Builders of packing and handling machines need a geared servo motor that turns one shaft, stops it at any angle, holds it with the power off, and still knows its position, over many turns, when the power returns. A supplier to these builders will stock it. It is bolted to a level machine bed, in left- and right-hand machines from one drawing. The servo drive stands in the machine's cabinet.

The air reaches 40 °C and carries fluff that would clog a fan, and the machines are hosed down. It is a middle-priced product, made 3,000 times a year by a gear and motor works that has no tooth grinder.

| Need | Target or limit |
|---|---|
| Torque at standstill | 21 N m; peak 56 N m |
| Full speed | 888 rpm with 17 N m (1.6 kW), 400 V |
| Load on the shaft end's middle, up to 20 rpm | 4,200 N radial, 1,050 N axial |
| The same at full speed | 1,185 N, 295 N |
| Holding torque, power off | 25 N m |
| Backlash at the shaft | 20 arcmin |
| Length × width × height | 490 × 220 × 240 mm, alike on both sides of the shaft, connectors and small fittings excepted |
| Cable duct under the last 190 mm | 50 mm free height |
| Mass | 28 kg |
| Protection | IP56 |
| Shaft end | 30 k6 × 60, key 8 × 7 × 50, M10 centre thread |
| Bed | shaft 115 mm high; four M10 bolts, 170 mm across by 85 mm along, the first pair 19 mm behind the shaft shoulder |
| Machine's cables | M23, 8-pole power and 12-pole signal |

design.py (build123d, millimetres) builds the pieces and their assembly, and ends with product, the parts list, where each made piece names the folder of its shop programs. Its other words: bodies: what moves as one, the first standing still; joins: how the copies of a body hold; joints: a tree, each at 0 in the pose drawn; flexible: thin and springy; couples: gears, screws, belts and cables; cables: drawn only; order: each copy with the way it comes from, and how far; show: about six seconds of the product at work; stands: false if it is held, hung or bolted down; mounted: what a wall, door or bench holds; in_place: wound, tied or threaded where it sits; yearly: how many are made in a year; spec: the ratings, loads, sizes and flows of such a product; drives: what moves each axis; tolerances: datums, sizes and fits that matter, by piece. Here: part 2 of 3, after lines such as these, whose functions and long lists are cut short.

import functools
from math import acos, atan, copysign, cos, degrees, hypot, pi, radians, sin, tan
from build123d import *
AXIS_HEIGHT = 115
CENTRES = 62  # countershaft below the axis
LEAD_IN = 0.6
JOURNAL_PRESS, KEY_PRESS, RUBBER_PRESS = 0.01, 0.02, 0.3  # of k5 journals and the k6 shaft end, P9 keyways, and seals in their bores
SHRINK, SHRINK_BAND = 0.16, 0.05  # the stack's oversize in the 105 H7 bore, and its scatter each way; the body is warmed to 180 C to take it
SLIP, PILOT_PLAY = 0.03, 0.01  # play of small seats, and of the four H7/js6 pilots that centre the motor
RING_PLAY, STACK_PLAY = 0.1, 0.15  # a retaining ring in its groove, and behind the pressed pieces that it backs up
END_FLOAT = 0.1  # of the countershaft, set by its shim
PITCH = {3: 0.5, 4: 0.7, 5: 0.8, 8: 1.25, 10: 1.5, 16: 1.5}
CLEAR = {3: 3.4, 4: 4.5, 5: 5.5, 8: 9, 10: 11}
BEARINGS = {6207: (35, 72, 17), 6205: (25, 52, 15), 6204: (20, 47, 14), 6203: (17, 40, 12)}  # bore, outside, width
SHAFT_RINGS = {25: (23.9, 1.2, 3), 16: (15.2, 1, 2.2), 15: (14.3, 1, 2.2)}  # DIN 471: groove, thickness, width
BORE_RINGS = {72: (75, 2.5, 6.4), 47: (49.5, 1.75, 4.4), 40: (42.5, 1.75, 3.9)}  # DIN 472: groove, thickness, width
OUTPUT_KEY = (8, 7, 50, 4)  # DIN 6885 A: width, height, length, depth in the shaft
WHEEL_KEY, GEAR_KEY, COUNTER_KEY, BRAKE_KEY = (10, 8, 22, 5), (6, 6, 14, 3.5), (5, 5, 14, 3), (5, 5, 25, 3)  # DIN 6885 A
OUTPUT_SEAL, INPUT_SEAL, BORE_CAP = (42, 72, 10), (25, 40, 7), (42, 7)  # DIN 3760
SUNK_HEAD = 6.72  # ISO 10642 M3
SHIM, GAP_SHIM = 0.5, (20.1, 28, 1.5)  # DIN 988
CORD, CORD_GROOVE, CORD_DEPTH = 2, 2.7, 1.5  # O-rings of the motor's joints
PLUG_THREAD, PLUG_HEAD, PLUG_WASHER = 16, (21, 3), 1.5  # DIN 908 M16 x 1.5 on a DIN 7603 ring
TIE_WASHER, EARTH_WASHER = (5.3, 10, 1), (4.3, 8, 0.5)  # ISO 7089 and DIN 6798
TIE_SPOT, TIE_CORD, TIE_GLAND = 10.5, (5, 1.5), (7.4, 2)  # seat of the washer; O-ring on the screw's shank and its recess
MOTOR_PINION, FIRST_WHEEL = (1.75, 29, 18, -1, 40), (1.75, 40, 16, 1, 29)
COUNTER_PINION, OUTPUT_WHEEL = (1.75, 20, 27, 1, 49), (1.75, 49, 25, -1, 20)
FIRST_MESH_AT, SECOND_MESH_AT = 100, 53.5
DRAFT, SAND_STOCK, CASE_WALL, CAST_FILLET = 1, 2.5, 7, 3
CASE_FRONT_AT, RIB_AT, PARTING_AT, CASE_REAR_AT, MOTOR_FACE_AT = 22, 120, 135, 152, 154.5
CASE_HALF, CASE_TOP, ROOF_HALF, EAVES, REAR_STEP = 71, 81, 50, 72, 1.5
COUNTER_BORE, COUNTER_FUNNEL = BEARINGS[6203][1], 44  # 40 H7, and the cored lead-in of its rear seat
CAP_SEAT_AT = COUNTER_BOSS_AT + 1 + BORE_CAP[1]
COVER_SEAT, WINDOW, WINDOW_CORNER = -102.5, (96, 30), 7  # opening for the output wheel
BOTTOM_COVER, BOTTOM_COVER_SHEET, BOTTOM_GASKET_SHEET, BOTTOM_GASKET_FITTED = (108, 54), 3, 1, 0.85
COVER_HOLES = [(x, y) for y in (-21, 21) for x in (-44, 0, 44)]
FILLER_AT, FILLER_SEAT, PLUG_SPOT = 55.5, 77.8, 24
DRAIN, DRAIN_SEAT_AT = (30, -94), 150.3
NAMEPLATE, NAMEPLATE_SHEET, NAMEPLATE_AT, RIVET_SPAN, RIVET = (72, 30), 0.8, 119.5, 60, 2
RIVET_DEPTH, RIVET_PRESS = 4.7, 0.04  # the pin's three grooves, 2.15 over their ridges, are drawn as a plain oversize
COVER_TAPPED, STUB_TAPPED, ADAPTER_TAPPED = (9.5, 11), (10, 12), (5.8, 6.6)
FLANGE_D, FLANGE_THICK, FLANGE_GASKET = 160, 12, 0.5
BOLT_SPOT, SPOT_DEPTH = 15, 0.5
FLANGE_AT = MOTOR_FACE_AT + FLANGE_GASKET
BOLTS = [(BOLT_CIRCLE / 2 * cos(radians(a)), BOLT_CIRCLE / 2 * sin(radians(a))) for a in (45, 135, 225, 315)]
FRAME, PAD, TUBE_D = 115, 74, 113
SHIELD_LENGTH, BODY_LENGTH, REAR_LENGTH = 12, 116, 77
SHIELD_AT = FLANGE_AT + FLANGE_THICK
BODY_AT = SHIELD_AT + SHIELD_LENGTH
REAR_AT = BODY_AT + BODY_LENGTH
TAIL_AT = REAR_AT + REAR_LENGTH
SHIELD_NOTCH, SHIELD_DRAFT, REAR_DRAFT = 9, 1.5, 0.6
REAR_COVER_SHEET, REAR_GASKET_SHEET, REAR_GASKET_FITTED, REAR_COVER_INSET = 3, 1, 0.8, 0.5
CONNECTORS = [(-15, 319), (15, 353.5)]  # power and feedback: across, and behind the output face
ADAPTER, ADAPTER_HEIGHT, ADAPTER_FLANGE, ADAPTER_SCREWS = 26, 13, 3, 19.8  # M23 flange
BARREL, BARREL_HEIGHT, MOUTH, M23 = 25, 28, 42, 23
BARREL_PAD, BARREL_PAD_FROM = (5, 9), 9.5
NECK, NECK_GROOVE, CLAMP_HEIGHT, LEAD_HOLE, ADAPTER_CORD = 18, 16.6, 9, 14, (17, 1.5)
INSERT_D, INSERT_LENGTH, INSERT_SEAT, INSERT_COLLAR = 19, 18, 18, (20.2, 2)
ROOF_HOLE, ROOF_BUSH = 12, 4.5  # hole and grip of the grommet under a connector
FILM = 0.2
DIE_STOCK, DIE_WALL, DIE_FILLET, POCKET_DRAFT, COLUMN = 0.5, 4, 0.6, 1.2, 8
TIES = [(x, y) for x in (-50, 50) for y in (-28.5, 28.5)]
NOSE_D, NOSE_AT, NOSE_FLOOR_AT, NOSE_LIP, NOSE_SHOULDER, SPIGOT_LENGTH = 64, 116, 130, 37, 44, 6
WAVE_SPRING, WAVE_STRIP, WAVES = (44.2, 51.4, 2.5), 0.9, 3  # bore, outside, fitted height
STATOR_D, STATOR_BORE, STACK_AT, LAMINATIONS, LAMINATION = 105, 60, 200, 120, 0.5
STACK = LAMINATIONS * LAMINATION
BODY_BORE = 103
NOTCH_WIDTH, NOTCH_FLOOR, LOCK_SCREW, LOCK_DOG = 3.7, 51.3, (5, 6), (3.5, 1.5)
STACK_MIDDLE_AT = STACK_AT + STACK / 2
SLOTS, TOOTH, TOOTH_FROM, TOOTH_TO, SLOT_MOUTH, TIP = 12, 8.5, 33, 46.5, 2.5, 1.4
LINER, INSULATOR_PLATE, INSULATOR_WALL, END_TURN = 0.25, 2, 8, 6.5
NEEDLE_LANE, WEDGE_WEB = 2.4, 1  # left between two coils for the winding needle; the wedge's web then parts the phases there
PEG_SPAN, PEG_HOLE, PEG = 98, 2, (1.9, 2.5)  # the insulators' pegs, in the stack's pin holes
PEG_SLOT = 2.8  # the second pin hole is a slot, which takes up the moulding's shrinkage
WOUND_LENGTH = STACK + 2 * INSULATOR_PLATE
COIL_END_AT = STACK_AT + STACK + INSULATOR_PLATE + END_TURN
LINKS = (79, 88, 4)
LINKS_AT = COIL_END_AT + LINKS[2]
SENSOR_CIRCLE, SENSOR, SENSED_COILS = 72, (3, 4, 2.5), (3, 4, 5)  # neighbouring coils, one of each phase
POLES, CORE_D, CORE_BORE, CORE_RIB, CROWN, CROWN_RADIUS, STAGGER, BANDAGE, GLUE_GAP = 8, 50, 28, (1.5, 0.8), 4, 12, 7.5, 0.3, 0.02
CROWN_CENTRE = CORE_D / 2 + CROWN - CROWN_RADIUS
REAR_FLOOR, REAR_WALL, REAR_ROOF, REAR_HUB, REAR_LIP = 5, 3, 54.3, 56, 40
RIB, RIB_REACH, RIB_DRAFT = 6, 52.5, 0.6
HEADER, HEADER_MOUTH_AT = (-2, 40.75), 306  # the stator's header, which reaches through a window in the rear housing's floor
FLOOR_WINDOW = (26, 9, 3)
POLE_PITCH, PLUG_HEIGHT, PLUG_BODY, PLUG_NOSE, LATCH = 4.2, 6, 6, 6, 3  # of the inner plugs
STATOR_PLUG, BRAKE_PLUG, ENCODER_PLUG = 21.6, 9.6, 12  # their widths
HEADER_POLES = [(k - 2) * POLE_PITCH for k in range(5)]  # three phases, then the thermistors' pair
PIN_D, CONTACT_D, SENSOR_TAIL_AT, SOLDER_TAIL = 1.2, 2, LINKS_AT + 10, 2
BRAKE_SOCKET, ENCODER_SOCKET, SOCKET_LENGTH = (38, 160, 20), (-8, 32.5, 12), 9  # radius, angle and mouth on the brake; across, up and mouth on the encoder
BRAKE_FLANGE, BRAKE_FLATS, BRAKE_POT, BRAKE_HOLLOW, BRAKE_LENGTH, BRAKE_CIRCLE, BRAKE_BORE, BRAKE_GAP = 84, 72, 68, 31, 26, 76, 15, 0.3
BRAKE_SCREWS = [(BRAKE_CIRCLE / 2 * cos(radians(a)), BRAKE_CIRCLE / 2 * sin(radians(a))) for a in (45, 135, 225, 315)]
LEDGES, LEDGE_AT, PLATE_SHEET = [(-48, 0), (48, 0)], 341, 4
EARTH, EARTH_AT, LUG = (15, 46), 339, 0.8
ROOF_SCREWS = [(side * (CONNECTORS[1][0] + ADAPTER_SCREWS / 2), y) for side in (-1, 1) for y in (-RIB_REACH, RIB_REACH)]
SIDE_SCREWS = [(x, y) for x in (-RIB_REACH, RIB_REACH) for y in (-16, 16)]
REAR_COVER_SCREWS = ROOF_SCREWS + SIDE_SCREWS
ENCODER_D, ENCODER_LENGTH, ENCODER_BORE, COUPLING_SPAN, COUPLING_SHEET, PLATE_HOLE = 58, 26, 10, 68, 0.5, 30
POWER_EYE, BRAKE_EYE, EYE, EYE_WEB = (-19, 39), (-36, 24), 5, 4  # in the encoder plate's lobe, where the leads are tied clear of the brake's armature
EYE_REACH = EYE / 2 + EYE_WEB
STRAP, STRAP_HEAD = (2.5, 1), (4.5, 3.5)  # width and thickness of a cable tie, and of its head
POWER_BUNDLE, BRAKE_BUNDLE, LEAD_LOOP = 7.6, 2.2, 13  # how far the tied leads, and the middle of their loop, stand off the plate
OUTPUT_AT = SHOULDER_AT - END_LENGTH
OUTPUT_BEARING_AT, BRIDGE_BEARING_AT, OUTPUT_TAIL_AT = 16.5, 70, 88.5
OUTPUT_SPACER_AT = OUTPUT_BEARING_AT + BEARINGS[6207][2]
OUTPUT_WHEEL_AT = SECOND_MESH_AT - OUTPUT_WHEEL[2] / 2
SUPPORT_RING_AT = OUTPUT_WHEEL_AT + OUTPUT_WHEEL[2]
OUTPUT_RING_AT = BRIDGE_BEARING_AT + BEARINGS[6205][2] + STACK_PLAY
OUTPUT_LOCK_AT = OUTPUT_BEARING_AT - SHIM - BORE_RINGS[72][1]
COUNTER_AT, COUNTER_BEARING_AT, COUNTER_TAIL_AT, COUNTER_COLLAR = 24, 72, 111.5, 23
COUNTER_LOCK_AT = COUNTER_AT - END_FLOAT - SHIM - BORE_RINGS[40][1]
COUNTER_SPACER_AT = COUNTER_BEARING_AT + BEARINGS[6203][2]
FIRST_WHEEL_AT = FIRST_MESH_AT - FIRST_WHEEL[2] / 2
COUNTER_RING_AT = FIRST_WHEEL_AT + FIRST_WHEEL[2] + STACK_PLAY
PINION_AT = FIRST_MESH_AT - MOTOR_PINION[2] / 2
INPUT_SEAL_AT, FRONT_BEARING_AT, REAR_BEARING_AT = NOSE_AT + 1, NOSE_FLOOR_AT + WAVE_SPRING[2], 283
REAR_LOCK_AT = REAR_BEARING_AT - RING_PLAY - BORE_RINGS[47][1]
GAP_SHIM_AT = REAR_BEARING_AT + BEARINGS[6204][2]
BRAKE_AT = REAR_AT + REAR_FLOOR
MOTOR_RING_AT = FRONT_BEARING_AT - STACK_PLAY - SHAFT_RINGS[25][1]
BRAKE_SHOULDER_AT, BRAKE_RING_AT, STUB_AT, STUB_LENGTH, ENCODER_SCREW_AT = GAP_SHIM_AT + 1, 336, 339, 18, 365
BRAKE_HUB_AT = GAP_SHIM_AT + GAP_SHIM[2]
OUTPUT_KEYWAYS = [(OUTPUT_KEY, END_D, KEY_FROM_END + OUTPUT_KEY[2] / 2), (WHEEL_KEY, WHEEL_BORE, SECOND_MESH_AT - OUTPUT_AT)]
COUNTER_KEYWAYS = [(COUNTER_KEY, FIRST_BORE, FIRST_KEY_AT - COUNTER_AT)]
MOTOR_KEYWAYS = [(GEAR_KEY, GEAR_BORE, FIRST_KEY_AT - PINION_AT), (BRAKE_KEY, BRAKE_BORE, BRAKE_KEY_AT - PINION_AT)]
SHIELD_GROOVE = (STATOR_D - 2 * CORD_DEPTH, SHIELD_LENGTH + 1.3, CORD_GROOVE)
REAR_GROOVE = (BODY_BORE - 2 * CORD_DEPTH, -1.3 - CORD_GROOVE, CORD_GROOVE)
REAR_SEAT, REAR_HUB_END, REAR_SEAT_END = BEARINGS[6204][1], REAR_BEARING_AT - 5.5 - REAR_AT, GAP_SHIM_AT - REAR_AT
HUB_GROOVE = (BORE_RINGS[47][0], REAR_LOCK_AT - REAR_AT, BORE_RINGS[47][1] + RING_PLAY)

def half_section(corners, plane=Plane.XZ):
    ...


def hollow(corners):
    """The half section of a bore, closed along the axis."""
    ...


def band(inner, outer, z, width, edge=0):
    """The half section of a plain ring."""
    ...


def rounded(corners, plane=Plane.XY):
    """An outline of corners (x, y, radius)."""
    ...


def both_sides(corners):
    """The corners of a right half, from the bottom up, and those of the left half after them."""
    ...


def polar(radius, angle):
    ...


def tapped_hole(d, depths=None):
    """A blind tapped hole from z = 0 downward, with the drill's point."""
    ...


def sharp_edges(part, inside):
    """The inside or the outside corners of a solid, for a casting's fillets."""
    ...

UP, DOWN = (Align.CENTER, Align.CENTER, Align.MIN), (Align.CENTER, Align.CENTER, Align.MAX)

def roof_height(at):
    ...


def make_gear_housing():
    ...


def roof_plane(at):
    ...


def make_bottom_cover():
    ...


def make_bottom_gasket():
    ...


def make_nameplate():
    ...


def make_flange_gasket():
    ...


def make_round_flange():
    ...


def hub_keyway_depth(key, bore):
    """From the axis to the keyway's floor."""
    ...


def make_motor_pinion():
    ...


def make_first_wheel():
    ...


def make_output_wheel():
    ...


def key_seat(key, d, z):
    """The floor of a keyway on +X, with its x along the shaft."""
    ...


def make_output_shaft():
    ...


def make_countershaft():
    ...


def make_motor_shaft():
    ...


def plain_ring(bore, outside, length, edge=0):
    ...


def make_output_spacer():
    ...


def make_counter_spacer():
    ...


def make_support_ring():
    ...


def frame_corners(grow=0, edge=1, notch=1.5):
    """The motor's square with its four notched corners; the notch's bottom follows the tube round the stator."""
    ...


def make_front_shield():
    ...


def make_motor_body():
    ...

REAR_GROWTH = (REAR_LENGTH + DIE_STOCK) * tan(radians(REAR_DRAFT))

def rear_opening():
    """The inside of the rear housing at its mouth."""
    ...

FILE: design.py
@functools.cache
def rear_casting():
    """The rear housing as it leaves the die: a cup whose floor carries spigot, bearing hub and brake."""
    mouth, floor = Plane.XY.offset(REAR_LENGTH + DIE_STOCK), REAR_FLOOR + DIE_STOCK
    with BuildPart() as casting:
        with BuildSketch(mouth):
            add(rounded(frame_corners(REAR_GROWTH, 1.8)))
        extrude(amount=-REAR_LENGTH - 2 * DIE_STOCK, taper=REAR_DRAFT)
        with BuildSketch(mouth), Locations((0, FRAME / 2)):  # stock on the connectors' face
            RectangleRounded(PAD - 2, 2 * (REAR_GROWTH + DIE_STOCK), 1.2)
        extrude(amount=-REAR_LENGTH - 2 * DIE_STOCK, taper=REAR_DRAFT)
        # Room, with ribs and columns for the screws of cover, encoder plate and earth lead
        with BuildPart(mode=Mode.SUBTRACT):
            extrude(rounded(rear_opening(), mouth), floor - REAR_LENGTH - DIE_STOCK, taper=POCKET_DRAFT)
            # The ribs under the roof also keep the connectors' screw holes blind
            ribs = [((x, y), TAIL_AT + DIE_STOCK, copysign(90, y)) for x, y in ROOF_SCREWS] + [((x, y), TAIL_AT + DIE_STOCK, 90 - copysign(90, x)) for x, y in SIDE_SCREWS]
            ribs += [((across - copysign(ADAPTER_SCREWS / 2, across), RIB_REACH), at + (ADAPTER_SCREWS + RIB) / 2, 90) for across, at in CONNECTORS]
            for spot, at, turn in ribs:
                with BuildSketch(Plane.XY.offset(at - REAR_AT)), Locations(Location(spot, turn)), Locations((RIB / 2, 0)):
                    RectangleRounded(2 * RIB, RIB, 1.8)
                extrude(amount=REAR_AT + floor - at, taper=-RIB_DRAFT, mode=Mode.SUBTRACT)
            for spot, at, turn in ((LEDGES[0], LEDGE_AT, 180), (LEDGES[1], LEDGE_AT, 0), (EARTH, EARTH_AT, 90)):
                with BuildSketch(Plane.XY.offset(at - REAR_AT)), Locations(Location(spot, turn)):
                    Circle(COLUMN / 2)
                    Rectangle(2 * COLUMN, REAR_WALL, align=(Align.MIN, Align.CENTER))
                extrude(amount=REAR_AT + floor - at, taper=-POCKET_DRAFT, mode=Mode.SUBTRACT)
        # Spigot, bearing hub and bosses for the brake screws
        front = -SPIGOT_LENGTH - DIE_STOCK
        revolve(half_section([(94, 0), (BODY_BORE + 1.4, 0), (BODY_BORE + 1, front), (95, front)]), Axis.Z)
        revolve(hollow([(REAR_HUB + 1, 0), (REAR_HUB, REAR_HUB_END - DIE_STOCK)]), Axis.Z)
        with Locations(*BRAKE_SCREWS):
            Cone(4, 4.5, 4, align=DOWN)
        revolve(hollow([(REAR_SEAT - 1, REAR_HUB_END - DIE_STOCK), (REAR_SEAT - 2.4, REAR_SEAT_END - DIE_STOCK), (REAR_LIP - 1, REAR_SEAT_END - DIE_STOCK), (REAR_LIP - 1.6, floor)]),
                Axis.Z, mode=Mode.SUBTRACT)
        fillet(sharp_edges(casting.part, inside=True), DIE_FILLET)
    return casting.part


def connector_plane(across, at):
    """The top of the rear housing under a connector, with x toward the tail."""
    return Plane((across, FRAME / 2, at - REAR_AT), x_dir=(0, 0, 1), z_dir=(0, 1, 0))


def make_rear_housing():
    with BuildPart() as housing:
        add(rear_casting())
        split(bisect_by=Plane.XY.offset(REAR_LENGTH), keep=Keep.BOTTOM)
        split(bisect_by=Plane.ZX.offset(FRAME / 2), keep=Keep.BOTTOM)
        # Joint face, spigot with its O-ring groove, and the seat of the 6204 with its ring groove
        revolve(half_section([(FLANGE_D, 0), (BODY_BORE - PILOT_PLAY, 0), (BODY_BORE - PILOT_PLAY, -SPIGOT_LENGTH, LEAD_IN), (90, -SPIGOT_LENGTH), (90, -SPIGOT_LENGTH - 2), (FLANGE_D, -SPIGOT_LENGTH - 2)]),
                Axis.Z, mode=Mode.SUBTRACT)
        revolve(band(REAR_GROOVE[0], BODY_BORE + 2, *REAR_GROOVE[1:]), Axis.Z, mode=Mode.SUBTRACT)
        split(bisect_by=Plane.XY.offset(REAR_HUB_END), keep=Keep.TOP)
        revolve(hollow([(REAR_SEAT + 2 * LEAD_IN, REAR_HUB_END), (REAR_SEAT, REAR_HUB_END + LEAD_IN), (REAR_SEAT, REAR_SEAT_END), (REAR_LIP, REAR_SEAT_END), (REAR_LIP, REAR_FLOOR),
                        (BRAKE_FLANGE, REAR_FLOOR), (BRAKE_FLANGE, REAR_FLOOR + 1)]), Axis.Z, mode=Mode.SUBTRACT)
        revolve(band(0, *HUB_GROOVE), Axis.Z, mode=Mode.SUBTRACT)
        # Screw holes
        with Locations(*[(x, y, REAR_FLOOR) for x, y in TIES]):
            Cylinder(TIE_SPOT / 2, REAR_LENGTH, align=UP, mode=Mode.SUBTRACT)
            Cylinder(CLEAR[5] / 2, REAR_FLOOR, align=DOWN, mode=Mode.SUBTRACT)
        with Locations(*TIES):
            Cylinder(TIE_GLAND[0] / 2, TIE_GLAND[1], align=UP, mode=Mode.SUBTRACT)
        with Locations(*[(x, y, REAR_FLOOR) for x, y in BRAKE_SCREWS]):
            Cylinder(2, REAR_FLOOR + 4, align=DOWN, mode=Mode.SUBTRACT)
        with Locations(*[(x, y, LEDGE_AT - REAR_AT) for x, y in LEDGES], (*EARTH, EARTH_AT - REAR_AT)):
            add(tapped_hole(4), mode=Mode.SUBTRACT)
        with Locations(*[(x, y, REAR_LENGTH) for x, y in REAR_COVER_SCREWS]):
            add(tapped_hole(3), mode=Mode.SUBTRACT)
        # Window for the stator's header
        with BuildSketch(Plane.XY.offset(-DIE_STOCK - 1)), Locations(HEADER):
            RectangleRounded(*FLOOR_WINDOW)
        extrude(amount=REAR_FLOOR + 3, mode=Mode.SUBTRACT)
        for connector in CONNECTORS:
            with Locations(connector_plane(*connector)):
                Cylinder(ROOF_HOLE / 2, ROOF_BUSH + 1, align=DOWN, mode=Mode.SUBTRACT)
                with GridLocations(ADAPTER_SCREWS, ADAPTER_SCREWS, 2, 2):
                    add(tapped_hole(3, ADAPTER_TAPPED), mode=Mode.SUBTRACT)
    return housing.part


def rear_cover_corners():
    return frame_corners(REAR_GROWTH - REAR_COVER_INSET, 2, 3)


def make_rear_cover():
    with BuildPart() as cover:
        with BuildSketch():
            add(rounded(rear_cover_corners()))
        extrude(amount=REAR_COVER_SHEET)
        with Locations(*[(x, y, REAR_COVER_SHEET) for x, y in REAR_COVER_SCREWS]):
            CounterSinkHole(CLEAR[3] / 2, SUNK_HEAD / 2, counter_sink_angle=90)
    return cover.part


def rear_gasket_opening():
    land, half, pad = 5, FRAME / 2 - 4, PAD / 2 - 4
    x, y = ROOF_SCREWS[-1][0] - land, ROOF_SCREWS[-1][1] - land
    side, reach = SIDE_SCREWS[-1][0] - land, SIDE_SCREWS[-1][1] + land
    upper = [(side, reach, 3), (half, reach, 2), (half, pad, 3), (pad + 6, pad, 3), (pad, pad + 6, 3), (pad, y, 2), (x, y, 3), (x, half, 2)]
    return both_sides([*[(u, -v, radius) for u, v, radius in reversed(upper)], *upper])


def make_rear_gasket():
    with BuildPart() as gasket:
        with BuildSketch():
            add(rounded(rear_cover_corners()))
            add(rounded(rear_gasket_opening()), mode=Mode.SUBTRACT)
            with Locations(*REAR_COVER_SCREWS):
                Circle(CLEAR[3] / 2, mode=Mode.SUBTRACT)
        extrude(amount=REAR_GASKET_SHEET)
    return gasket.part


def encoder_plate_corners():
    end, top, side = LEDGES[1][0] + 5, POWER_EYE[1] + EYE_REACH, BRAKE_EYE[0] - EYE_REACH
    right = [(12, -24, 10), (end, -8, 3), (end, 8, 3), (12, 24, 10)]
    lobe = [(POWER_EYE[0] + EYE_REACH, 24, 4), (POWER_EYE[0] + EYE_REACH, top, 4), (POWER_EYE[0] - EYE_REACH, top, 4), (side, BRAKE_EYE[1] + EYE_REACH, 4), (side, 12, 4)]
    return [*right, *lobe, *[(-x, y, radius) for x, y, radius in reversed(right[:-1])]]


def make_encoder_plate():
    with BuildPart() as plate:
        with BuildSketch():
            add(rounded(encoder_plate_corners()))
            Circle(PLATE_HOLE / 2, mode=Mode.SUBTRACT)
            with Locations(*LEDGES):
                Circle(CLEAR[4] / 2, mode=Mode.SUBTRACT)
            with Locations(POWER_EYE, BRAKE_EYE):
                Circle(EYE / 2, mode=Mode.SUBTRACT)
        extrude(amount=PLATE_SHEET)
        with GridLocations(COUPLING_SPAN, 0, 2, 1):
            Hole(1.5)
    return plate.part


# Stator and rotor

def slot_corners(lining=0):
    """A stator slot, about the X axis, from the bore round to the bore; lining narrows it."""
    turn = -180 / SLOTS

    def on_tooth(along, across):
        return along * cos(radians(turn)) - across * sin(radians(turn)), along * sin(radians(turn)) + across * cos(radians(turn))

    side, yoke = TOOTH / 2 + lining, TOOTH_TO - lining
    mouth = STATOR_BORE / 2 + TIP + lining
    half = [(STATOR_BORE / 2 - 1, -SLOT_MOUTH / 2, 0), (mouth, -SLOT_MOUTH / 2, 0), (*on_tooth(TOOTH_FROM + lining, side), 0 if lining else 0.5), (*on_tooth(yoke, side), 0 if lining else 0.5)]
    return [*half, (yoke / cos(radians(turn)), 0, 0), *[(x, -y, radius) for x, y, radius in reversed(half)]]


def make_lamination():
    with BuildPart() as lamination:
        with BuildSketch():
            Circle((STATOR_D + SHRINK) / 2)
            Circle(STATOR_BORE / 2, mode=Mode.SUBTRACT)
            with PolarLocations(0, SLOTS, 180 / SLOTS):
                add(rounded(slot_corners()), mode=Mode.SUBTRACT)
            with Locations((0, -NOTCH_FLOOR)):
                Rectangle(NOTCH_WIDTH, NOTCH_WIDTH, align=(Align.CENTER, Align.MAX), mode=Mode.SUBTRACT)
            with Locations((-PEG_SPAN / 2, 0)):
                Circle(PEG_HOLE / 2, mode=Mode.SUBTRACT)
            with Locations((PEG_SPAN / 2, 0)):
                SlotOverall(PEG_SLOT, PEG_HOLE, mode=Mode.SUBTRACT)
        extrude(amount=LAMINATION)
    return lamination.part


def make_insulator():
    with BuildPart() as insulator:
        # Plate over the stack's end, with the same slots, and pegs that locate it
        with BuildSketch():
            Circle(BODY_BORE / 2 - 1)
            Circle(STATOR_BORE / 2 + 0.5, mode=Mode.SUBTRACT)
            with PolarLocations(0, SLOTS, 180 / SLOTS):
                add(rounded(slot_corners()), mode=Mode.SUBTRACT)
        extrude(amount=INSULATOR_PLATE)
        with GridLocations(PEG_SPAN, 0, 2, 1):
            Cone(PEG[0] / 2 - 0.1, PEG[0] / 2, PEG[1], align=DOWN)
        # Walls that keep the end turns
        with BuildSketch(Plane.XY.offset(INSULATOR_PLATE)), PolarLocations(TOOTH_FROM - 1, SLOTS):
            RectangleRounded(2, TOOTH - 0.5, 0.6)
        extrude(amount=INSULATOR_WALL, taper=1)
        top = INSULATOR_PLATE + INSULATOR_WALL
        revolve(half_section([(96.6, INSULATOR_PLATE), (100.4, INSULATOR_PLATE), (100.1, top), (96.9, top)]), Axis.Z)
    return insulator.part


def make_slot_liner():
    """Folded paper that lies on the slot's iron and runs through both insulators; the stack's middle is at z = 0."""
    with BuildPart() as liner:
        with BuildSketch():
            add(rounded(slot_corners()[1:-1]))
            add(rounded(slot_corners(LINER)), mode=Mode.SUBTRACT)
        extrude(amount=WOUND_LENGTH / 2, both=True)
    return liner.part


def make_slot_wedge():
    """A T-section: its head shuts the slot's mouth under the tooth tips, and its web parts the two coils, end turns included."""
    mouth, root, _, floor = slot_corners(LINER)[1:5]
    shoulder = [mouth[k] + 0.6 * (root[k] - mouth[k]) for k in range(2)]
    head, web = shoulder[0] + 0.5, floor[0] - 0.3
    half = [mouth[:2], shoulder, (head, shoulder[1]), (head, -WEDGE_WEB / 2), (web, -WEDGE_WEB / 2)]
    with BuildPart() as wedge:
        with BuildSketch():
            Polygon(*[(x, y) for x, y in half], *[(x, -y) for x, y in reversed(half)], align=None)
        extrude(amount=WOUND_LENGTH / 2 + END_TURN, both=True)
    return wedge.part


def make_coil():
    """One tooth coil, about the X axis, with the stack's middle at z = 0. It is wound tight on the liners."""
    with BuildPart() as coil:
        for along in (TOOTH_FROM + LINER, TOOTH_TO - LINER):
            with BuildSketch(Plane.YZ.offset(along)):
                RectangleRounded(2 * along * tan(pi / SLOTS) - NEEDLE_LANE / cos(pi / SLOTS), WOUND_LENGTH + 2 * END_TURN, END_TURN)
        loft()
        Box(STATOR_D, TOOTH + 2 * LINER, WOUND_LENGTH, mode=Mode.SUBTRACT)
    return coil.part


def make_winding_links():
    """The three phases' links and the star point, each in its own sleeve, are drawn as one laced ring."""
    return plain_ring(*LINKS, 1.2)


def make_thermistor():
    with BuildPart() as sensor:
        Box(*SENSOR, align=UP)
        fillet(sensor.edges().group_by(Axis.Z)[-1], 0.8)
    return sensor.part


def core_section():
    with BuildSketch() as section:
        Circle(CORE_D / 2)
        with PolarLocations(CORE_D / 2, POLES, 180 / POLES):
            RectangleRounded(2 * CORE_RIB[1], CORE_RIB[0], 0.3)
    return section.sketch


def make_rotor_core():
    with BuildPart() as core:
        extrude(core_section(), STACK / 2)
        revolve(hollow([(CORE_BORE + 2 * LEAD_IN, 0), (CORE_BORE, LEAD_IN), (CORE_BORE, STACK / 2)]), Axis.Z, mode=Mode.SUBTRACT)
    return core.part


def make_magnet():
    seat = CORE_D / 2 + GLUE_GAP
    half = 180 / POLES - degrees((CORE_RIB[0] / 2 + 0.15) / seat)
    with BuildPart() as magnet:
        with BuildSketch():
            with Locations((CROWN_CENTRE, 0)):
                Circle(CROWN_RADIUS)
            Polygon((0, 0), polar(CORE_D, -half), polar(CORE_D, half), align=None, mode=Mode.INTERSECT)
            Circle(seat, mode=Mode.SUBTRACT)
        extrude(amount=STACK / 2 - 0.2)
    return magnet.part


def make_bandage():
    """The tape lies on the magnets' crowns and runs straight between them."""
    with BuildPart() as bandage:
        for gap, mode in ((GLUE_GAP + BANDAGE, Mode.ADD), (GLUE_GAP, Mode.SUBTRACT)):
            with BuildSketch():
                RegularPolygon(CROWN_CENTRE, POLES)
                offset(amount=CROWN_RADIUS + gap)
            extrude(amount=STACK / 2 - 0.2, mode=mode)
    return bandage.part


# Inner plugs and their sockets: the mouth lies at z = 0 and the latch on +Y; the contacts for brake and encoder are not drawn

def keyed_section(width, play=0):
    """A plug's nose or its cavity; one cut corner keys it."""
    x, y = width / 2 - 1 - play, PLUG_HEIGHT / 2 - 1 - play
    return rounded([(x, y, 0), (-x, y, 0), (-x, -y, 0), (x - 1.5, -y, 0), (x, 1.5 - y, 0)])

def plug_socket(width, length, foot=0):
    top = PLUG_HEIGHT / 2
    with BuildPart() as socket:
        with Locations((0, -foot / 2)):
            Box(width, PLUG_HEIGHT + foot, length, align=DOWN)
        extrude(keyed_section(width), -PLUG_NOSE - 0.3, mode=Mode.SUBTRACT)
        chamfer(socket.faces().sort_by(Axis.Z)[-1].inner_wires()[0].edges(), 0.4)
        with BuildSketch(Plane.YZ):  # catch, with a ramp toward the mouth
            Polygon((top, -0.5), (top, -3), (top + 0.7, -3), (top + 0.7, -2.2), align=None)
        extrude(amount=LATCH / 2, both=True)
    return socket.part


def make_plug(width):
    top = PLUG_HEIGHT / 2
    with BuildPart() as plug:
        Box(width, PLUG_HEIGHT, PLUG_BODY, align=UP)
        extrude(keyed_section(width, 0.05), -PLUG_NOSE)
        with BuildSketch(Plane.YZ):  # latch arm, rooted at the plug's back
            Polygon((top, PLUG_BODY), (top, PLUG_BODY - 1.5), (top + 0.8, PLUG_BODY - 1.5), (top + 0.8, -3.05), (top + 0.2, -3.05), (top + 0.2, -3.8), (top + 1, -5),
                    (top + 1.6, -5), (top + 1.6, PLUG_BODY), align=None)
        extrude(amount=LATCH / 2, both=True)
    return plug.part


def make_stator_header():
    """Its foot carries the phase pins down to the links; the thermistors' pins end beside it in solder tails."""
    with BuildPart() as header:
        add(plug_socket(STATOR_PLUG, HEADER_MOUTH_AT - LINKS_AT))
        with Locations((POLE_PITCH / 2, 0, SENSOR_TAIL_AT + SOLDER_TAIL - HEADER_MOUTH_AT)):
            Box(STATOR_PLUG, PLUG_HEIGHT, STATOR_PLUG, align=(Align.MIN, Align.CENTER, Align.MAX), mode=Mode.SUBTRACT)
        with Locations(*[(x, 0) for x in HEADER_POLES]):
            Hole(PIN_D / 2)
    return header.part


def make_header_pin(tail_at):
    with BuildPart() as pin:
        revolve(half_section([(0, tail_at - HEADER_MOUTH_AT), (PIN_D, tail_at - HEADER_MOUTH_AT), (PIN_D, -1, 0.3), (0, -1)]), Axis.Z)
    return pin.part


def make_stator_plug():
    with BuildPart() as plug:
        add(make_plug(STATOR_PLUG))
        with Locations(*[(x, 0) for x in HEADER_POLES]):
            Hole(CONTACT_D / 2)
    return plug.part


def make_plug_contact():
    """A crimp socket; the leaves that spring on the pin are drawn as a plain bore."""
    with BuildPart() as contact:
        revolve(half_section([(0, 0), (PIN_D, 0), (PIN_D, -PLUG_NOSE, 0.2), (CONTACT_D, -PLUG_NOSE), (CONTACT_D, PLUG_BODY), (0, PLUG_BODY)]), Axis.Z)
    return contact.part


def brake_socket():
    radius, angle, mouth = BRAKE_SOCKET
    return Location((*polar(radius, angle), mouth), angle - 90)


# Brake and encoder

def make_brake_magnet():
    with BuildPart() as magnet:
        with BuildSketch():
            Circle((BRAKE_FLANGE - SLIP) / 2)
            Rectangle(BRAKE_FLATS, BRAKE_FLATS, mode=Mode.INTERSECT)
            with Locations(*BRAKE_SCREWS):
                Circle(CLEAR[4] / 2, mode=Mode.SUBTRACT)
        extrude(amount=4)
        Cylinder(BRAKE_POT / 2, BRAKE_LENGTH, align=UP)
        Hole(BRAKE_HOLLOW / 2)
        revolve(band(46, 58, BRAKE_LENGTH - 1, 1), Axis.Z, mode=Mode.SUBTRACT)  # potted coil between the poles
        with Locations(brake_socket()):
            add(plug_socket(BRAKE_PLUG, SOCKET_LENGTH, foot=3))
    return magnet.part


def make_brake_armature():
    face, length = BRAKE_AT + BRAKE_LENGTH + BRAKE_GAP - BRAKE_HUB_AT, BRAKE_RING_AT - SHIM - BRAKE_HUB_AT
    with BuildPart() as armature:
        revolve(half_section([(BRAKE_BORE, 0, 0.3), (26, 0, LEAD_IN), (26, face + 3), (36, face + 3), (36, face), (BRAKE_POT, face), (BRAKE_POT, face + 4.5), (52, face + 4.5),
                              (52, face + 5.5), (60, face + 5.5), (60, length, LEAD_IN), (BRAKE_BORE, length, 0.3)]), Axis.Z)
        Box(hub_keyway_depth(BRAKE_KEY, BRAKE_BORE), BRAKE_KEY[0], length, align=(Align.MIN, Align.CENTER, Align.MIN), mode=Mode.SUBTRACT)
    return armature.part


def make_encoder_case():
    with BuildPart() as case:
        with BuildSketch():  # stator coupling
            SlotOverall(COUPLING_SPAN + 9, 12)
            with GridLocations(COUPLING_SPAN, 0, 2, 1):
                Circle(CLEAR[3] / 2, mode=Mode.SUBTRACT)
        extrude(amount=COUPLING_SHEET)
        revolve(hollow([(40, COUPLING_SHEET), (40, 2), (ENCODER_D, 2, LEAD_IN), (ENCODER_D, ENCODER_LENGTH, 1), (20, ENCODER_LENGTH)]), Axis.Z)
        with Locations(ENCODER_SOCKET):
            add(plug_socket(ENCODER_PLUG, SOCKET_LENGTH, foot=5))
        Hole(8.05)
    return case.part


def make_encoder_hub():
    seat = ENCODER_SCREW_AT - STUB_AT
    with BuildPart() as hub:
        revolve(half_section([(ENCODER_BORE, 0, 0.3), (16, 0), (16, seat + 5), (8, seat + 5), (8, seat), (CLEAR[4], seat), (CLEAR[4], STUB_LENGTH + 1), (ENCODER_BORE, STUB_LENGTH + 1)]), Axis.Z)
    return hub.part


def make_earth_lug():
    with BuildPart() as lug:
        with BuildSketch():
            Circle(4)
            Rectangle(14, 3.6, align=(Align.MAX, Align.CENTER))
            Circle(2.15, mode=Mode.SUBTRACT)
        extrude(amount=LUG)
        with Locations((-10.5, 0, 2)):
            Cylinder(2, 7, rotation=(0, 90, 0))
    return lug.part


# M23 elbow connectors: z is up from their seat, and the mouth looks toward -x

def make_connector_adapter():
    with BuildPart() as adapter:
        revolve(hollow([(38, 0), (38, ADAPTER_FLANGE), (BARREL + 1, ADAPTER_HEIGHT - 2.5), (BARREL + 1, ADAPTER_HEIGHT)]), Axis.Z)
        with BuildSketch():
            RectangleRounded(ADAPTER, ADAPTER, 3)
        extrude(amount=ADAPTER_HEIGHT, mode=Mode.INTERSECT)
        with Locations((0, 0, ADAPTER_FLANGE)), GridLocations(ADAPTER_SCREWS, ADAPTER_SCREWS, 2, 2):
            Cylinder(3.3, ADAPTER_HEIGHT, align=UP, mode=Mode.SUBTRACT)
            Hole(CLEAR[3] / 2)
        # Seat of the neck, groove of the O-ring and hole of the clamp screw
        revolve(hollow([(LEAD_HOLE, 0), (LEAD_HOLE, ADAPTER_FLANGE), (NECK, ADAPTER_FLANGE), (NECK, ADAPTER_HEIGHT - LEAD_IN), (NECK + 2 * LEAD_IN, ADAPTER_HEIGHT)]), Axis.Z, mode=Mode.SUBTRACT)
        revolve(band(ADAPTER_CORD[0], ADAPTER_CORD[0] + 4, 0, 0.8 * ADAPTER_CORD[1]), Axis.Z, mode=Mode.SUBTRACT)
        with BuildSketch(Plane.XZ), Locations((0, CLAMP_HEIGHT)):
            Circle(1.5)
        extrude(amount=-ADAPTER, mode=Mode.SUBTRACT)
    return adapter.part


def make_connector_elbow():
    along = Plane((0, 0, BARREL_HEIGHT), x_dir=(0, 1, 0), z_dir=(-1, 0, 0))
    axis, lengthwise = Axis(along.origin, along.z_dir), Plane(along.origin, x_dir=(0, 1, 0), z_dir=(0, 0, 1))
    with BuildPart() as elbow:
        # Upright with its grooved neck
        revolve(hollow([(NECK - 1, ADAPTER_FLANGE + 0.5), (NECK - SLIP, ADAPTER_FLANGE + 1), (NECK - SLIP, CLAMP_HEIGHT - 1.8), (NECK_GROOVE, CLAMP_HEIGHT - 1.8), (NECK_GROOVE, CLAMP_HEIGHT + 1.8),
                        (NECK - SLIP, CLAMP_HEIGHT + 1.8), (NECK - SLIP, ADAPTER_HEIGHT), (BARREL - 0.4, ADAPTER_HEIGHT, LEAD_IN), (BARREL - 0.4, BARREL_HEIGHT)]), Axis.Z)
        # Barrel, collar, thread and nose
        revolve(half_section([(0, -13), (BARREL, -13, 1), (BARREL, 23), (BARREL + 1.5, 23, 0.5), (BARREL + 1.5, 25.5, 0.5), (M23 - 1, 25.5), (M23 - 1, 27.5), (M23, 27.5, 0.4), (M23, 35, 0.4),
                              (21, 35), (21, MOUTH, 0.5), (0, MOUTH)], lengthwise), axis)
        # Mitred cheeks and square back
        with BuildPart():
            with BuildSketch(Plane.XZ):
                Polygon((-5, BARREL_HEIGHT - 4), (-1, ADAPTER_HEIGHT + 3), (13.5, ADAPTER_HEIGHT + 3), (13.5, BARREL_HEIGHT + 8), (10, BARREL_HEIGHT + 8), align=None)
            extrude(amount=BARREL, both=True)
            extrude(rounded([(-6, -11.5, 0), (5, -13, 8), (13.5, -10, 2), (13.5, 10, 2), (5, 13, 8), (-6, 11.5, 0)]), 2 * BARREL_HEIGHT, mode=Mode.INTERSECT)
        # Pads on both flanks
        with BuildSketch(Plane.XZ), Locations((-BARREL_PAD_FROM, BARREL_HEIGHT)):
            RectangleRounded(*BARREL_PAD, 1)
        extrude(amount=BARREL / 2 + 0.2, both=True)
        # Grip flutes
        with BuildSketch(along.offset(-5)):
            with Locations(*[polar(BARREL / 2 + 0.3, side * angle - 90) for side in (-1, 1) for angle in (35, 50, 65)]):
                Circle(0.8)
        extrude(amount=25, mode=Mode.SUBTRACT)
        # Way for the leads, and the insert's seat
        Cylinder(LEAD_HOLE / 2, BARREL_HEIGHT, align=UP, mode=Mode.SUBTRACT)
        revolve(half_section([(0, -9), (17, -9), (17, INSERT_SEAT), (INSERT_COLLAR[0], INSERT_SEAT), (INSERT_COLLAR[0], INSERT_SEAT + INSERT_COLLAR[1]),
                              (INSERT_D, INSERT_SEAT + INSERT_COLLAR[1]), (INSERT_D, MOUTH), (0, MOUTH)], lengthwise), axis, mode=Mode.SUBTRACT)
    return elbow.part


def contact_insert(pins):
    """The insulator in a connector's mouth, with its key and pins (circle, count, diameter); it looks toward +z."""
    with BuildPart() as insert:
        Cylinder(INSERT_D / 2, INSERT_LENGTH, align=UP)
        Cylinder(INSERT_COLLAR[0] / 2, INSERT_COLLAR[1], align=UP)  # latched in the barrel's groove
        with Locations((0, 8.2, INSERT_LENGTH)):
            Box(2, 2, 4, align=UP)
        for circle, count, d in pins:
            with Locations((0, 0, INSERT_LENGTH)), PolarLocations(circle / 2, count, 90 + 180 / count):
                Cylinder(d / 2, 5, align=UP)
    return insert.part


def make_power_insert():
    return contact_insert([(12, 4, 2), (5, 4, 1)])


def make_feedback_insert():
    return contact_insert([(12, 9, 1), (5, 3, 1)])


# Standard parts

def bearing_rings(number):
    bore, outside, width = BEARINGS[number]
    return plain_ring(bore, bore + 0.32 * (outside - bore), width), plain_ring(bore + 0.34 * (outside - bore), outside, width)


def grooved_rings(number):
    """The row of balls is drawn as a bead on the inner ring, which runs in the outer ring's groove."""
    bore, outside, width = BEARINGS[number]
    circle, ball, shoulders = (bore + outside) / 2, 0.3 * (outside - bore), 0.32 * (outside - bore)
    with BuildPart() as inner:
        revolve(band(bore, bore + shoulders, 0, width), Axis.Z)
        with Locations((0, 0, width / 2)):
            Torus(circle / 2, ball / 2 - SLIP)
    with BuildPart() as outer:
        revolve(band(outside - shoulders, outside, 0, width), Axis.Z)
        with Locations((0, 0, width / 2)):
            Torus(circle / 2, ball / 2, mode=Mode.SUBTRACT)
    return inner.part, outer.part


def retaining_ring(groove, thickness, width, way):
    """way is 1 on a shaft and -1 in a bore."""
    middle = groove / 2 + way * width / 2
    with BuildPart() as ring:
        with BuildSketch():
            Circle(middle + width / 2)
            Circle(middle - width / 2, mode=Mode.SUBTRACT)
            with Locations(*[polar(groove / 2 + way * 0.8 * width, side * degrees(1.3 * width / middle)) for side in (-1, 1)]):
                Circle(0.7 * width)
                Circle(0.3 * width, mode=Mode.SUBTRACT)
            Rectangle(groove, 1.3 * width, align=(Align.MIN, Align.CENTER), mode=Mode.SUBTRACT)
        extrude(amount=thickness)
    return ring.part


def make_key(key):
    with BuildPart() as part:
        with BuildSketch():
            SlotOverall(key[2], key[0])
        extrude(amount=key[1])
    return part.part


def make_shaft_seal(shaft, outside, width):
    """A radial lip seal with a dust lip, open toward +z."""
    with BuildPart() as seal:
        revolve(half_section([(shaft, 0.6), (shaft, 0), (outside + RUBBER_PRESS, 0), (outside + RUBBER_PRESS, width, 0.5), (outside - 4, width), (outside - 4, 2), (shaft + 5, 2), (shaft + 5, width - 1.5), (shaft + 1.5, width - 1.5),
                              (shaft - 0.4, width - 2.5), (shaft + 2, 2)]), Axis.Z)
    return seal.part


def make_bore_cap():
    outside, width = BORE_CAP
    with BuildPart() as cap:
        revolve(half_section([(0, 0), (outside + RUBBER_PRESS, 0), (outside + RUBBER_PRESS, width, 0.5), (outside - 4, width), (outside - 4, 2), (0, 2)]), Axis.Z)
    return cap.part


def make_o_ring(bore, cord):
    with BuildPart() as ring:
        Torus((bore + cord) / 2, cord / 2)
    return ring.part


def make_wave_spring():
    """At its fitted height; with the bearings' play taken up it gives about 215 N."""
    bore, outside, height = WAVE_SPRING
    with BuildPart() as spring:
        for k in range(WAVES):
            for step in range(9):
                with BuildSketch(Plane.XZ.rotated((0, 0, 360 * (k + step / 8) / WAVES))), Locations(((bore + outside) / 4, (height + (height - WAVE_STRIP) * cos(pi * step / 4)) / 2)):
                    Rectangle((outside - bore) / 2, WAVE_STRIP)
            loft()
    return spring.part


def hexagon(across_flats, z):
    with BuildSketch(Plane.XY.offset(z)) as socket:
        RegularPolygon(across_flats / 2, 6, major_radius=False)
    return socket.sketch


def shank(d, length):
    return [(0, -length), (d, -length, 0.12 * d), (d, 0)]


def make_cap_screw(d, length):
    head, key = {3: (5.5, 2.5), 4: (7, 3), 5: (8.5, 4), 8: (13, 6)}[d]
    with BuildPart() as screw:
        revolve(half_section([*shank(d, length), (head, 0), (head, d, 0.1 * d), (0, d)]), Axis.Z)
        extrude(hexagon(key, d), -0.55 * d, mode=Mode.SUBTRACT)
    return screw.part


def make_sunk_screw(d, length):
    with BuildPart() as screw:
        revolve(half_section([*shank(d, length)[:-1], (d, (d - SUNK_HEAD) / 2), (SUNK_HEAD, 0), (0, 0)]), Axis.Z)
        extrude(hexagon(2, 0), -1.1, mode=Mode.SUBTRACT)
    return screw.part


def make_set_screw(d, length):
    with BuildPart() as screw:
        revolve(half_section([*shank(d, length), (0, 0)]), Axis.Z)
        extrude(hexagon(d / 2, 0), -2, mode=Mode.SUBTRACT)
    return screw.part


def make_lock_screw():
    (d, length), (dog, dog_length) = LOCK_SCREW, LOCK_DOG
    with BuildPart() as screw:
        revolve(half_section([(0, -length), (dog, -length), (dog, dog_length - length), (d, dog_length - length, 0.3), (d, 0), (0, 0)]), Axis.Z)
        extrude(hexagon(d / 2, 0), -2, mode=Mode.SUBTRACT)
    return screw.part


def make_grommet(hole, panel):
    """A rubber grommet: its flange stands on z = 0, and its barb catches under the panel."""
    with BuildPart() as grommet:
        revolve(half_section([(hole - 2, 1.2, 0.3), (hole + 1.6, 1.2, 0.3), (hole + 1.6, 0), (hole + 0.1, 0), (hole + 0.1, -panel), (hole + 1, -panel), (hole - 0.5, -panel - 1.5),
                              (hole - 2, -panel - 1.5, 0.3)]), Axis.Z)
    return grommet.part


def make_cable_tie(bundle):
    """Drawn tight through an eye of the encoder plate, round the plate's edge on +X and the leads that lie under z = 0."""
    (width, thick), (head, head_height) = STRAP, STRAP_HEAD
    start = ((EYE / 2) ** 2 - (width / 2) ** 2) ** 0.5 - 0.05
    span, middle = EYE_REACH + 0.05 - start, (EYE_REACH + 0.05 + start) / 2
    with BuildPart() as tie:
        with BuildSketch(Plane.XZ), Locations((middle, (PLATE_SHEET - bundle) / 2)):
            RectangleRounded(span + 2 * thick, PLATE_SHEET + bundle + 2 * thick, thick)
            Rectangle(span, PLATE_SHEET + bundle, mode=Mode.SUBTRACT)
        extrude(amount=width / 2, both=True)
        with Locations((middle, 0, PLATE_SHEET)):
            Box(head, head, head_height, align=UP)
    return tie.part


def make_oil_plug():
    with BuildPart() as plug:
        revolve(half_section([(0, -12), (PLUG_THREAD, -12, 1), (PLUG_THREAD, 0), (PLUG_HEAD[0], 0), (*PLUG_HEAD, 0.5), (0, PLUG_HEAD[1])]), Axis.Z)
        extrude(hexagon(8, PLUG_HEAD[1]), -7.5, mode=Mode.SUBTRACT)
    return plug.part


def make_drive_rivet():
    with BuildPart() as rivet:
        revolve(half_section([*shank(RIVET + RIVET_PRESS, 5), (3.6, 0), (3.6, 1.3), (0, 1.3)]), Axis.Z)
        fillet(rivet.edges().sort_by(Axis.Z)[-1], 1.1)
    return rivet.part


def make_label(length, width):
    with BuildPart() as label:
        with BuildSketch():
            RectangleRounded(length, width, 1)
        extrude(amount=FILM)
    return label.part


def make_heat_label():
    with BuildPart() as label:
        extrude(rounded([(-12, -10, 1.5), (12, -10, 1.5), (0, 11, 1.5)]), FILM)
    return label.part


# Places in the product

def on_axis(at, across=0, up=0, turn=0):
    """A piece's frame, at a distance behind the output face."""
    return Plane((at, across, AXIS_HEIGHT + up), x_dir=(0, 1, 0), z_dir=(1, 0, 0)).location * Rot(0, 0, turn)


def keyed(at, up=0):
    """A piece that turns, with its keyway on top."""
    return on_axis(at, up=up, turn=90)


def coil_angle(number):
    return 360 * (number - 1) / SLOTS


def on_top(at, across, up=0):
    return Location((at, across, AXIS_HEIGHT + FRAME / 2 + up))


if __name__ == "__main__":
    flipped = Rot(0, 180, 0)
    case = on_axis(0)
    underside = case * Plane((0, COVER_SEAT, SECOND_MESH_AT), x_dir=(1, 0, 0), z_dir=(0, -1, 0)).location
    roof = case * roof_plane(NAMEPLATE_AT).location
    plug_seats = [Location((FILLER_AT, 0, AXIS_HEIGHT + FILLER_SEAT)), on_axis(DRAIN_SEAT_AT, *DRAIN)]
    label_at = 56
    side_wall = Plane((label_at, (PARTING_AT - label_at) * tan(radians(DRAFT)) - CASE_HALF, 171), x_dir=(cos(radians(DRAFT)), -sin(radians(DRAFT)), 0),
                      z_dir=(-sin(radians(DRAFT)), -cos(radians(DRAFT)), 0)).location
    seats = [on_top(at, across) for across, at in CONNECTORS]
    in_mouth = Plane((-INSERT_SEAT, 0, BARREL_HEIGHT), x_dir=(0, -1, 0), z_dir=(-1, 0, 0)).location
    adapter_holes = [Pos(x * ADAPTER_SCREWS / 2, y * ADAPTER_SCREWS / 2, ADAPTER_FLANGE) for x in (-1, 1) for y in (-1, 1)]
    header_mouth = on_axis(HEADER_MOUTH_AT, *HEADER)
    encoder_at = LEDGE_AT + PLATE_SHEET

    inner_6207, outer_6207 = bearing_rings(6207)
    inner_6205, outer_6205 = bearing_rings(6205)
    inner_6204, outer_6204 = bearing_rings(6204)
    inner_6203, outer_6203 = grooved_rings(6203)
    lamination, insulator, coil, thermistor = make_lamination(), make_insulator(), make_coil(), make_thermistor()
    liner, wedge = make_slot_liner(), make_slot_wedge()
    phase_pin, sensor_pin, contact = make_header_pin(LINKS_AT), make_header_pin(SENSOR_TAIL_AT), make_plug_contact()
    core, magnet, bandage = make_rotor_core(), make_magnet(), make_bandage()
    ring_25, lead_bush = retaining_ring(*SHAFT_RINGS[25], 1), make_grommet(ROOF_HOLE, ROOF_BUSH)
    adapter, elbow, adapter_ring = make_connector_adapter(), make_connector_elbow(), make_o_ring(*ADAPTER_CORD)
    tie_washer, tie_ring = plain_ring(*TIE_WASHER), make_o_ring(*TIE_CORD)
    plug, plug_washer, rivet = make_oil_plug(), plain_ring(PLUG_THREAD + 0.2, 20, PLUG_WASHER), make_drive_rivet()
    m8x25, m5x140, m5x12, m4x10, m3x8, m3x4 = (make_cap_screw(*size) for size in ((8, 25), (5, 140), (5, 12), (4, 10), (3, 8), (3, 4)))
    sunk_screw, set_screw = make_sunk_screw(3, 8), make_set_screw(3, 4)

    assembly = Compound(children=[
        case * make_gear_housing(),  # Gear housing-1
        underside * make_bottom_gasket(),  # Bottom gasket-1
        underside * Pos(0, 0, BOTTOM_GASKET_FITTED) * make_bottom_cover(),  # Bottom cover-1
        *[underside * Pos(x, y, BOTTOM_GASKET_FITTED + BOTTOM_COVER_SHEET) * m5x12 for x, y in COVER_HOLES],  # Bottom screw
        *[seat * plug_washer for seat in plug_seats],  # Plug washer
        *[seat * Pos(0, 0, PLUG_WASHER) * plug for seat in plug_seats],  # Oil plug
        roof * make_nameplate(),  # Nameplate-1
        *[Pos(NAMEPLATE_AT, side * RIVET_SPAN / 2, AXIS_HEIGHT + roof_height(NAMEPLATE_AT) + NAMEPLATE_SHEET) * rivet for side in (-1, 1)],  # Drive rivet
        side_wall * make_label(52, 21),  # Oil label-1
        keyed(OUTPUT_AT) * make_output_shaft(),  # Output shaft-1
        keyed(OUTPUT_AT) * key_seat(*OUTPUT_KEYWAYS[0]).location * make_key(OUTPUT_KEY),  # Output key-1
        keyed(OUTPUT_AT) * key_seat(*OUTPUT_KEYWAYS[1]).location * make_key(WHEEL_KEY),  # Wheel key-1
        on_axis(OUTPUT_LOCK_AT - OUTPUT_SEAL[2]) * make_shaft_seal(*OUTPUT_SEAL),  # Output seal-1
        keyed(OUTPUT_LOCK_AT) * retaining_ring(*BORE_RINGS[72], -1),  # Bore ring 72-1
        on_axis(OUTPUT_BEARING_AT - SHIM) * plain_ring(56, 71.8, SHIM),  # Output shim-1
        on_axis(OUTPUT_BEARING_AT) * inner_6207,  # Inner ring 6207-1
        on_axis(OUTPUT_BEARING_AT) * outer_6207,  # Outer ring 6207-1
        on_axis(OUTPUT_SPACER_AT) * make_output_spacer(),  # Output spacer-1
        keyed(OUTPUT_WHEEL_AT) * make_output_wheel(),  # Output wheel-1
        on_axis(SUPPORT_RING_AT) * make_support_ring(),  # Support ring-1
        *[on_axis(at) * inner_6205 for at in (BRIDGE_BEARING_AT, FRONT_BEARING_AT)],  # Inner ring 6205
        *[on_axis(at) * outer_6205 for at in (BRIDGE_BEARING_AT, FRONT_BEARING_AT)],  # Outer ring 6205
        *[keyed(at) * ring_25 for at in (OUTPUT_RING_AT, MOTOR_RING_AT)],  # Shaft ring 25
        keyed(COUNTER_AT, -CENTRES) * make_countershaft(),  # Countershaft-1
        on_axis(CAP_SEAT_AT - BORE_CAP[1], up=-CENTRES) * make_bore_cap(),  # Bore cap-1
        keyed(COUNTER_LOCK_AT, -CENTRES) * retaining_ring(*BORE_RINGS[40], -1),  # Bore ring 40-1
        on_axis(COUNTER_AT - END_FLOAT - SHIM, up=-CENTRES) * plain_ring(28, COUNTER_BORE - 0.2, SHIM),  # Counter shim-1
        *[on_axis(at, up=-CENTRES) * inner_6203 for at in (COUNTER_AT, COUNTER_BEARING_AT)],  # Inner ring 6203
        *[on_axis(at, up=-CENTRES) * outer_6203 for at in (COUNTER_AT, COUNTER_BEARING_AT)],  # Outer ring 6203
        on_axis(COUNTER_SPACER_AT, up=-CENTRES) * make_counter_spacer(),  # Counter spacer-1
        keyed(COUNTER_AT, -CENTRES) * key_seat(*COUNTER_KEYWAYS[0]).location * make_key(COUNTER_KEY),  # Counter key-1
        keyed(FIRST_WHEEL_AT, -CENTRES) * make_first_wheel(),  # First wheel-1
        keyed(COUNTER_RING_AT, -CENTRES) * retaining_ring(*SHAFT_RINGS[16], 1),  # Shaft ring 16-1
        on_axis(MOTOR_FACE_AT) * make_flange_gasket(),  # Flange gasket-1
        on_axis(FLANGE_AT) * make_round_flange(),  # Round flange-1
        *[on_axis(SHIELD_AT - SPOT_DEPTH, x, y) * m8x25 for x, y in BOLTS],  # Flange screw
        on_axis(SHIELD_AT) * make_front_shield(),  # Front shield-1
        on_axis(SHIELD_AT - CORD_GROOVE / 2 - 0.2) * make_o_ring(NOSE_D, CORD),  # Nose O-ring-1
        on_axis(SHIELD_AT + SHIELD_GROOVE[1] + CORD_GROOVE / 2) * make_o_ring(SHIELD_GROOVE[0], CORD),  # Front O-ring-1
        on_axis(INPUT_SEAL_AT + INPUT_SEAL[2]) * flipped * make_shaft_seal(*INPUT_SEAL),  # Input seal-1
        on_axis(NOSE_FLOOR_AT) * make_wave_spring(),  # Wave spring-1
        keyed(PINION_AT) * make_motor_shaft(),  # Motor shaft-1
        keyed(PINION_AT) * key_seat(*MOTOR_KEYWAYS[0]).location * make_key(GEAR_KEY),  # Gear key-1
        keyed(PINION_AT) * make_motor_pinion(),  # Motor pinion-1
        *[on_axis(STACK_AT + k * STACK / 2, turn=k * STAGGER) * core for k in range(2)],  # Rotor core
        *[on_axis(STACK_AT + k * STACK / 2 + 0.1, turn=k * STAGGER + 360 * pole / POLES) * magnet for k in range(2) for pole in range(POLES)],  # Magnet
        *[on_axis(STACK_AT + k * STACK / 2 + 0.1, turn=k * STAGGER) * bandage for k in range(2)],  # Bandage
        on_axis(BODY_AT) * make_motor_body(),  # Motor body-1
        *[on_axis(STACK_AT + k * LAMINATION) * lamination for k in range(LAMINATIONS)],  # Lamination
        on_axis(STACK_AT) * flipped * insulator,  # Insulator-1
        on_axis(STACK_AT + STACK) * insulator,  # Insulator-2
        *[on_axis(STACK_MIDDLE_AT, turn=coil_angle(k + 1.5)) * liner for k in range(SLOTS)],  # Slot liner
        *[on_axis(STACK_MIDDLE_AT, turn=coil_angle(k + 1)) * coil for k in range(SLOTS)],  # Coil
        *[on_axis(STACK_MIDDLE_AT, turn=coil_angle(k + 1.5)) * wedge for k in range(SLOTS)],  # Slot wedge
        on_axis(COIL_END_AT) * make_winding_links(),  # Winding links-1
        header_mouth * make_stator_header(),  # Stator header-1
        *[header_mouth * Pos(x, 0) * phase_pin for x in HEADER_POLES[:3]],  # Phase pin
        *[header_mouth * Pos(x, 0) * sensor_pin for x in HEADER_POLES[3:]],  # Sensor pin
        header_mouth * make_stator_plug(),  # Stator plug-1
        *[header_mouth * Pos(x, 0) * contact for x in HEADER_POLES],  # Plug contact
        *[on_axis(COIL_END_AT, turn=coil_angle(number)) * Pos(SENSOR_CIRCLE / 2, 0, 0) * thermistor for number in SENSED_COILS],  # Thermistor
        Pos(STACK_MIDDLE_AT, 0, AXIS_HEIGHT - NOTCH_FLOOR - LOCK_SCREW[1]) * flipped * make_lock_screw(),  # Lock screw-1
        on_axis(REAR_BEARING_AT) * inner_6204,  # Inner ring 6204-1
        on_axis(REAR_BEARING_AT) * outer_6204,  # Outer ring 6204-1
        keyed(REAR_LOCK_AT + RING_PLAY) * retaining_ring(*BORE_RINGS[47], -1),  # Bore ring 47-1
        on_axis(REAR_AT + REAR_GROOVE[1] + CORD_GROOVE / 2) * make_o_ring(REAR_GROOVE[0], CORD),  # Rear O-ring-1
        on_axis(REAR_AT) * make_rear_housing(),  # Rear housing-1
        *[on_axis(REAR_AT + TIE_GLAND[1] / 2, x, y) * tie_ring for x, y in TIES],  # Tie O-ring
        *[on_axis(BRAKE_AT, x, y) * tie_washer for x, y in TIES],  # Tie washer
        *[on_axis(BRAKE_AT + TIE_WASHER[2], x, y) * m5x140 for x, y in TIES],  # Tie screw
        on_axis(BRAKE_AT) * make_brake_magnet(),  # Brake magnet-1
        *[on_axis(BRAKE_AT + 4, x, y) * m4x10 for x, y in BRAKE_SCREWS],  # Brake screw
        keyed(PINION_AT) * key_seat(*MOTOR_KEYWAYS[1]).location * make_key(BRAKE_KEY),  # Brake key-1
        keyed(BRAKE_HUB_AT) * make_brake_armature(),  # Brake armature-1
        on_axis(BRAKE_AT) * brake_socket() * make_plug(BRAKE_PLUG),  # Brake plug-1
        on_axis(GAP_SHIM_AT) * plain_ring(*GAP_SHIM),  # Gap shim-1
        on_axis(BRAKE_RING_AT - SHIM) * plain_ring(BRAKE_BORE + 0.1, 21, SHIM),  # Brake shim-1
        keyed(BRAKE_RING_AT) * retaining_ring(*SHAFT_RINGS[15], 1),  # Shaft ring 15-1
        on_axis(EARTH_AT, *EARTH) * make_earth_lug(),  # Earth lug-1
        on_axis(EARTH_AT + LUG, *EARTH) * plain_ring(*EARTH_WASHER),  # Earth washer-1
        on_axis(EARTH_AT + LUG + EARTH_WASHER[2], *EARTH) * make_cap_screw(4, 8),  # Earth screw-1
        on_axis(LEDGE_AT) * make_encoder_plate(),  # Encoder plate-1
        *[on_axis(encoder_at, x, y) * m4x10 for x, y in LEDGES],  # Plate screw
        on_axis(LEDGE_AT, *POWER_EYE, turn=90) * make_cable_tie(POWER_BUNDLE),  # Power lead tie-1
        on_axis(LEDGE_AT, *BRAKE_EYE, turn=180) * make_cable_tie(BRAKE_BUNDLE),  # Brake lead tie-1
        on_axis(encoder_at) * make_encoder_case(),  # Encoder case-1
        on_axis(STUB_AT) * make_encoder_hub(),  # Encoder hub-1
        on_axis(encoder_at) * Pos(*ENCODER_SOCKET) * make_plug(ENCODER_PLUG),  # Encoder plug-1
        on_axis(ENCODER_SCREW_AT) * make_cap_screw(4, 16),  # Encoder screw-1
        *[on_axis(encoder_at + COUPLING_SHEET, side * COUPLING_SPAN / 2) * m3x4 for side in (-1, 1)],  # Coupling screw
        on_axis(TAIL_AT) * make_rear_gasket(),  # Rear gasket-1
        on_axis(TAIL_AT + REAR_GASKET_FITTED) * make_rear_cover(),  # Rear cover-1
        *[on_axis(TAIL_AT + REAR_GASKET_FITTED + REAR_COVER_SHEET, x, y) * sunk_screw for x, y in REAR_COVER_SCREWS],  # Cover screw
        *[seat * lead_bush for seat in seats],  # Lead bush
        *[seat * Pos(0, 0, 0.4 * ADAPTER_CORD[1]) * adapter_ring for seat in seats],  # Connector O-ring
        *[seat * adapter for seat in seats],  # Connector adapter
        *[seat * hole * m3x8 for seat in seats for hole in adapter_holes],  # Adapter screw
        seats[0] * elbow,  # Power connector-1
        seats[0] * in_mouth * make_power_insert(),  # Power insert-1
        seats[1] * elbow,  # Feedback connector-1
        seats[1] * in_mouth * make_feedback_insert(),  # Feedback insert-1
        *[seat * Pos(0, NECK_GROOVE / 2 + 4, CLAMP_HEIGHT) * Rot(-90, 0, 0) * set_screw for seat in seats],  # Clamp screw
        on_top(223, 0) * make_label(74, 32),  # Rating label-1
        on_top(283.5, 0) * make_label(20, 58),  # Warning label-1
        on_top(361, -12) * Rot(0, 0, 90) * make_heat_label(),  # Heat label-1
    ])


def copies(name, count, first=1):
    return [f"{name}-{k}" for k in range(first, first + count)]

def made(name, material, finish):
    return {name: {"folder": name.lower().replace(" ", "_"), "material": material, "finish": finish}}


def bought(name, what, material, finish, **more):
    return {name: {"bought": what, "material": material, "finish": finish, **more}}


def standard(name, what):
    return {name: {"bought": what}}


def put(names, way, travel, **more):
    return {"put": [names] if isinstance(names, str) else names, "from": way, "travel": travel, **more}


def wound(name):
    return {"put": [name], "in_place": "wound"}


def thread(male, d, start, end):
    return {"male": male, "d": d, "pitch": PITCH[d], "from": start, "to": end}


def fit(d, z, size):
    """A pilot or a bore on a piece's axis, concentric within 0.03."""
    return {"at": [0, d / 2, z], "size": size, "position": 0.03}


PAINT = "#1b1b1b paint"
FRONT, REAR, ABOVE, BELOW, NEAR, FAR = [-1, 0, 0], [1, 0, 0], [0, 0, 1], [0, 0, -1], [0, -1, 0], [0, 1, 0]
RATIO = OUTPUT_WHEEL[1] / COUNTER_PINION[1] * FIRST_WHEEL[1] / MOTOR_PINION[1]
MOTOR_STALL, MOTOR_PEAK, MOTOR_RPM, EFFICIENCY = 6.5, 17.1, 3000, 0.97  # N m and rpm
POWER, FEEDBACK = CONNECTORS


def lead_wire(d, colour, *points):
    """A lead through points (behind the output face, across, above the axis, direction)."""
    return {"d": d, "finish": f"{colour} plastic", "through": [["frame", [at, across, AXIS_HEIGHT + up], way] for at, across, up, way in points]}
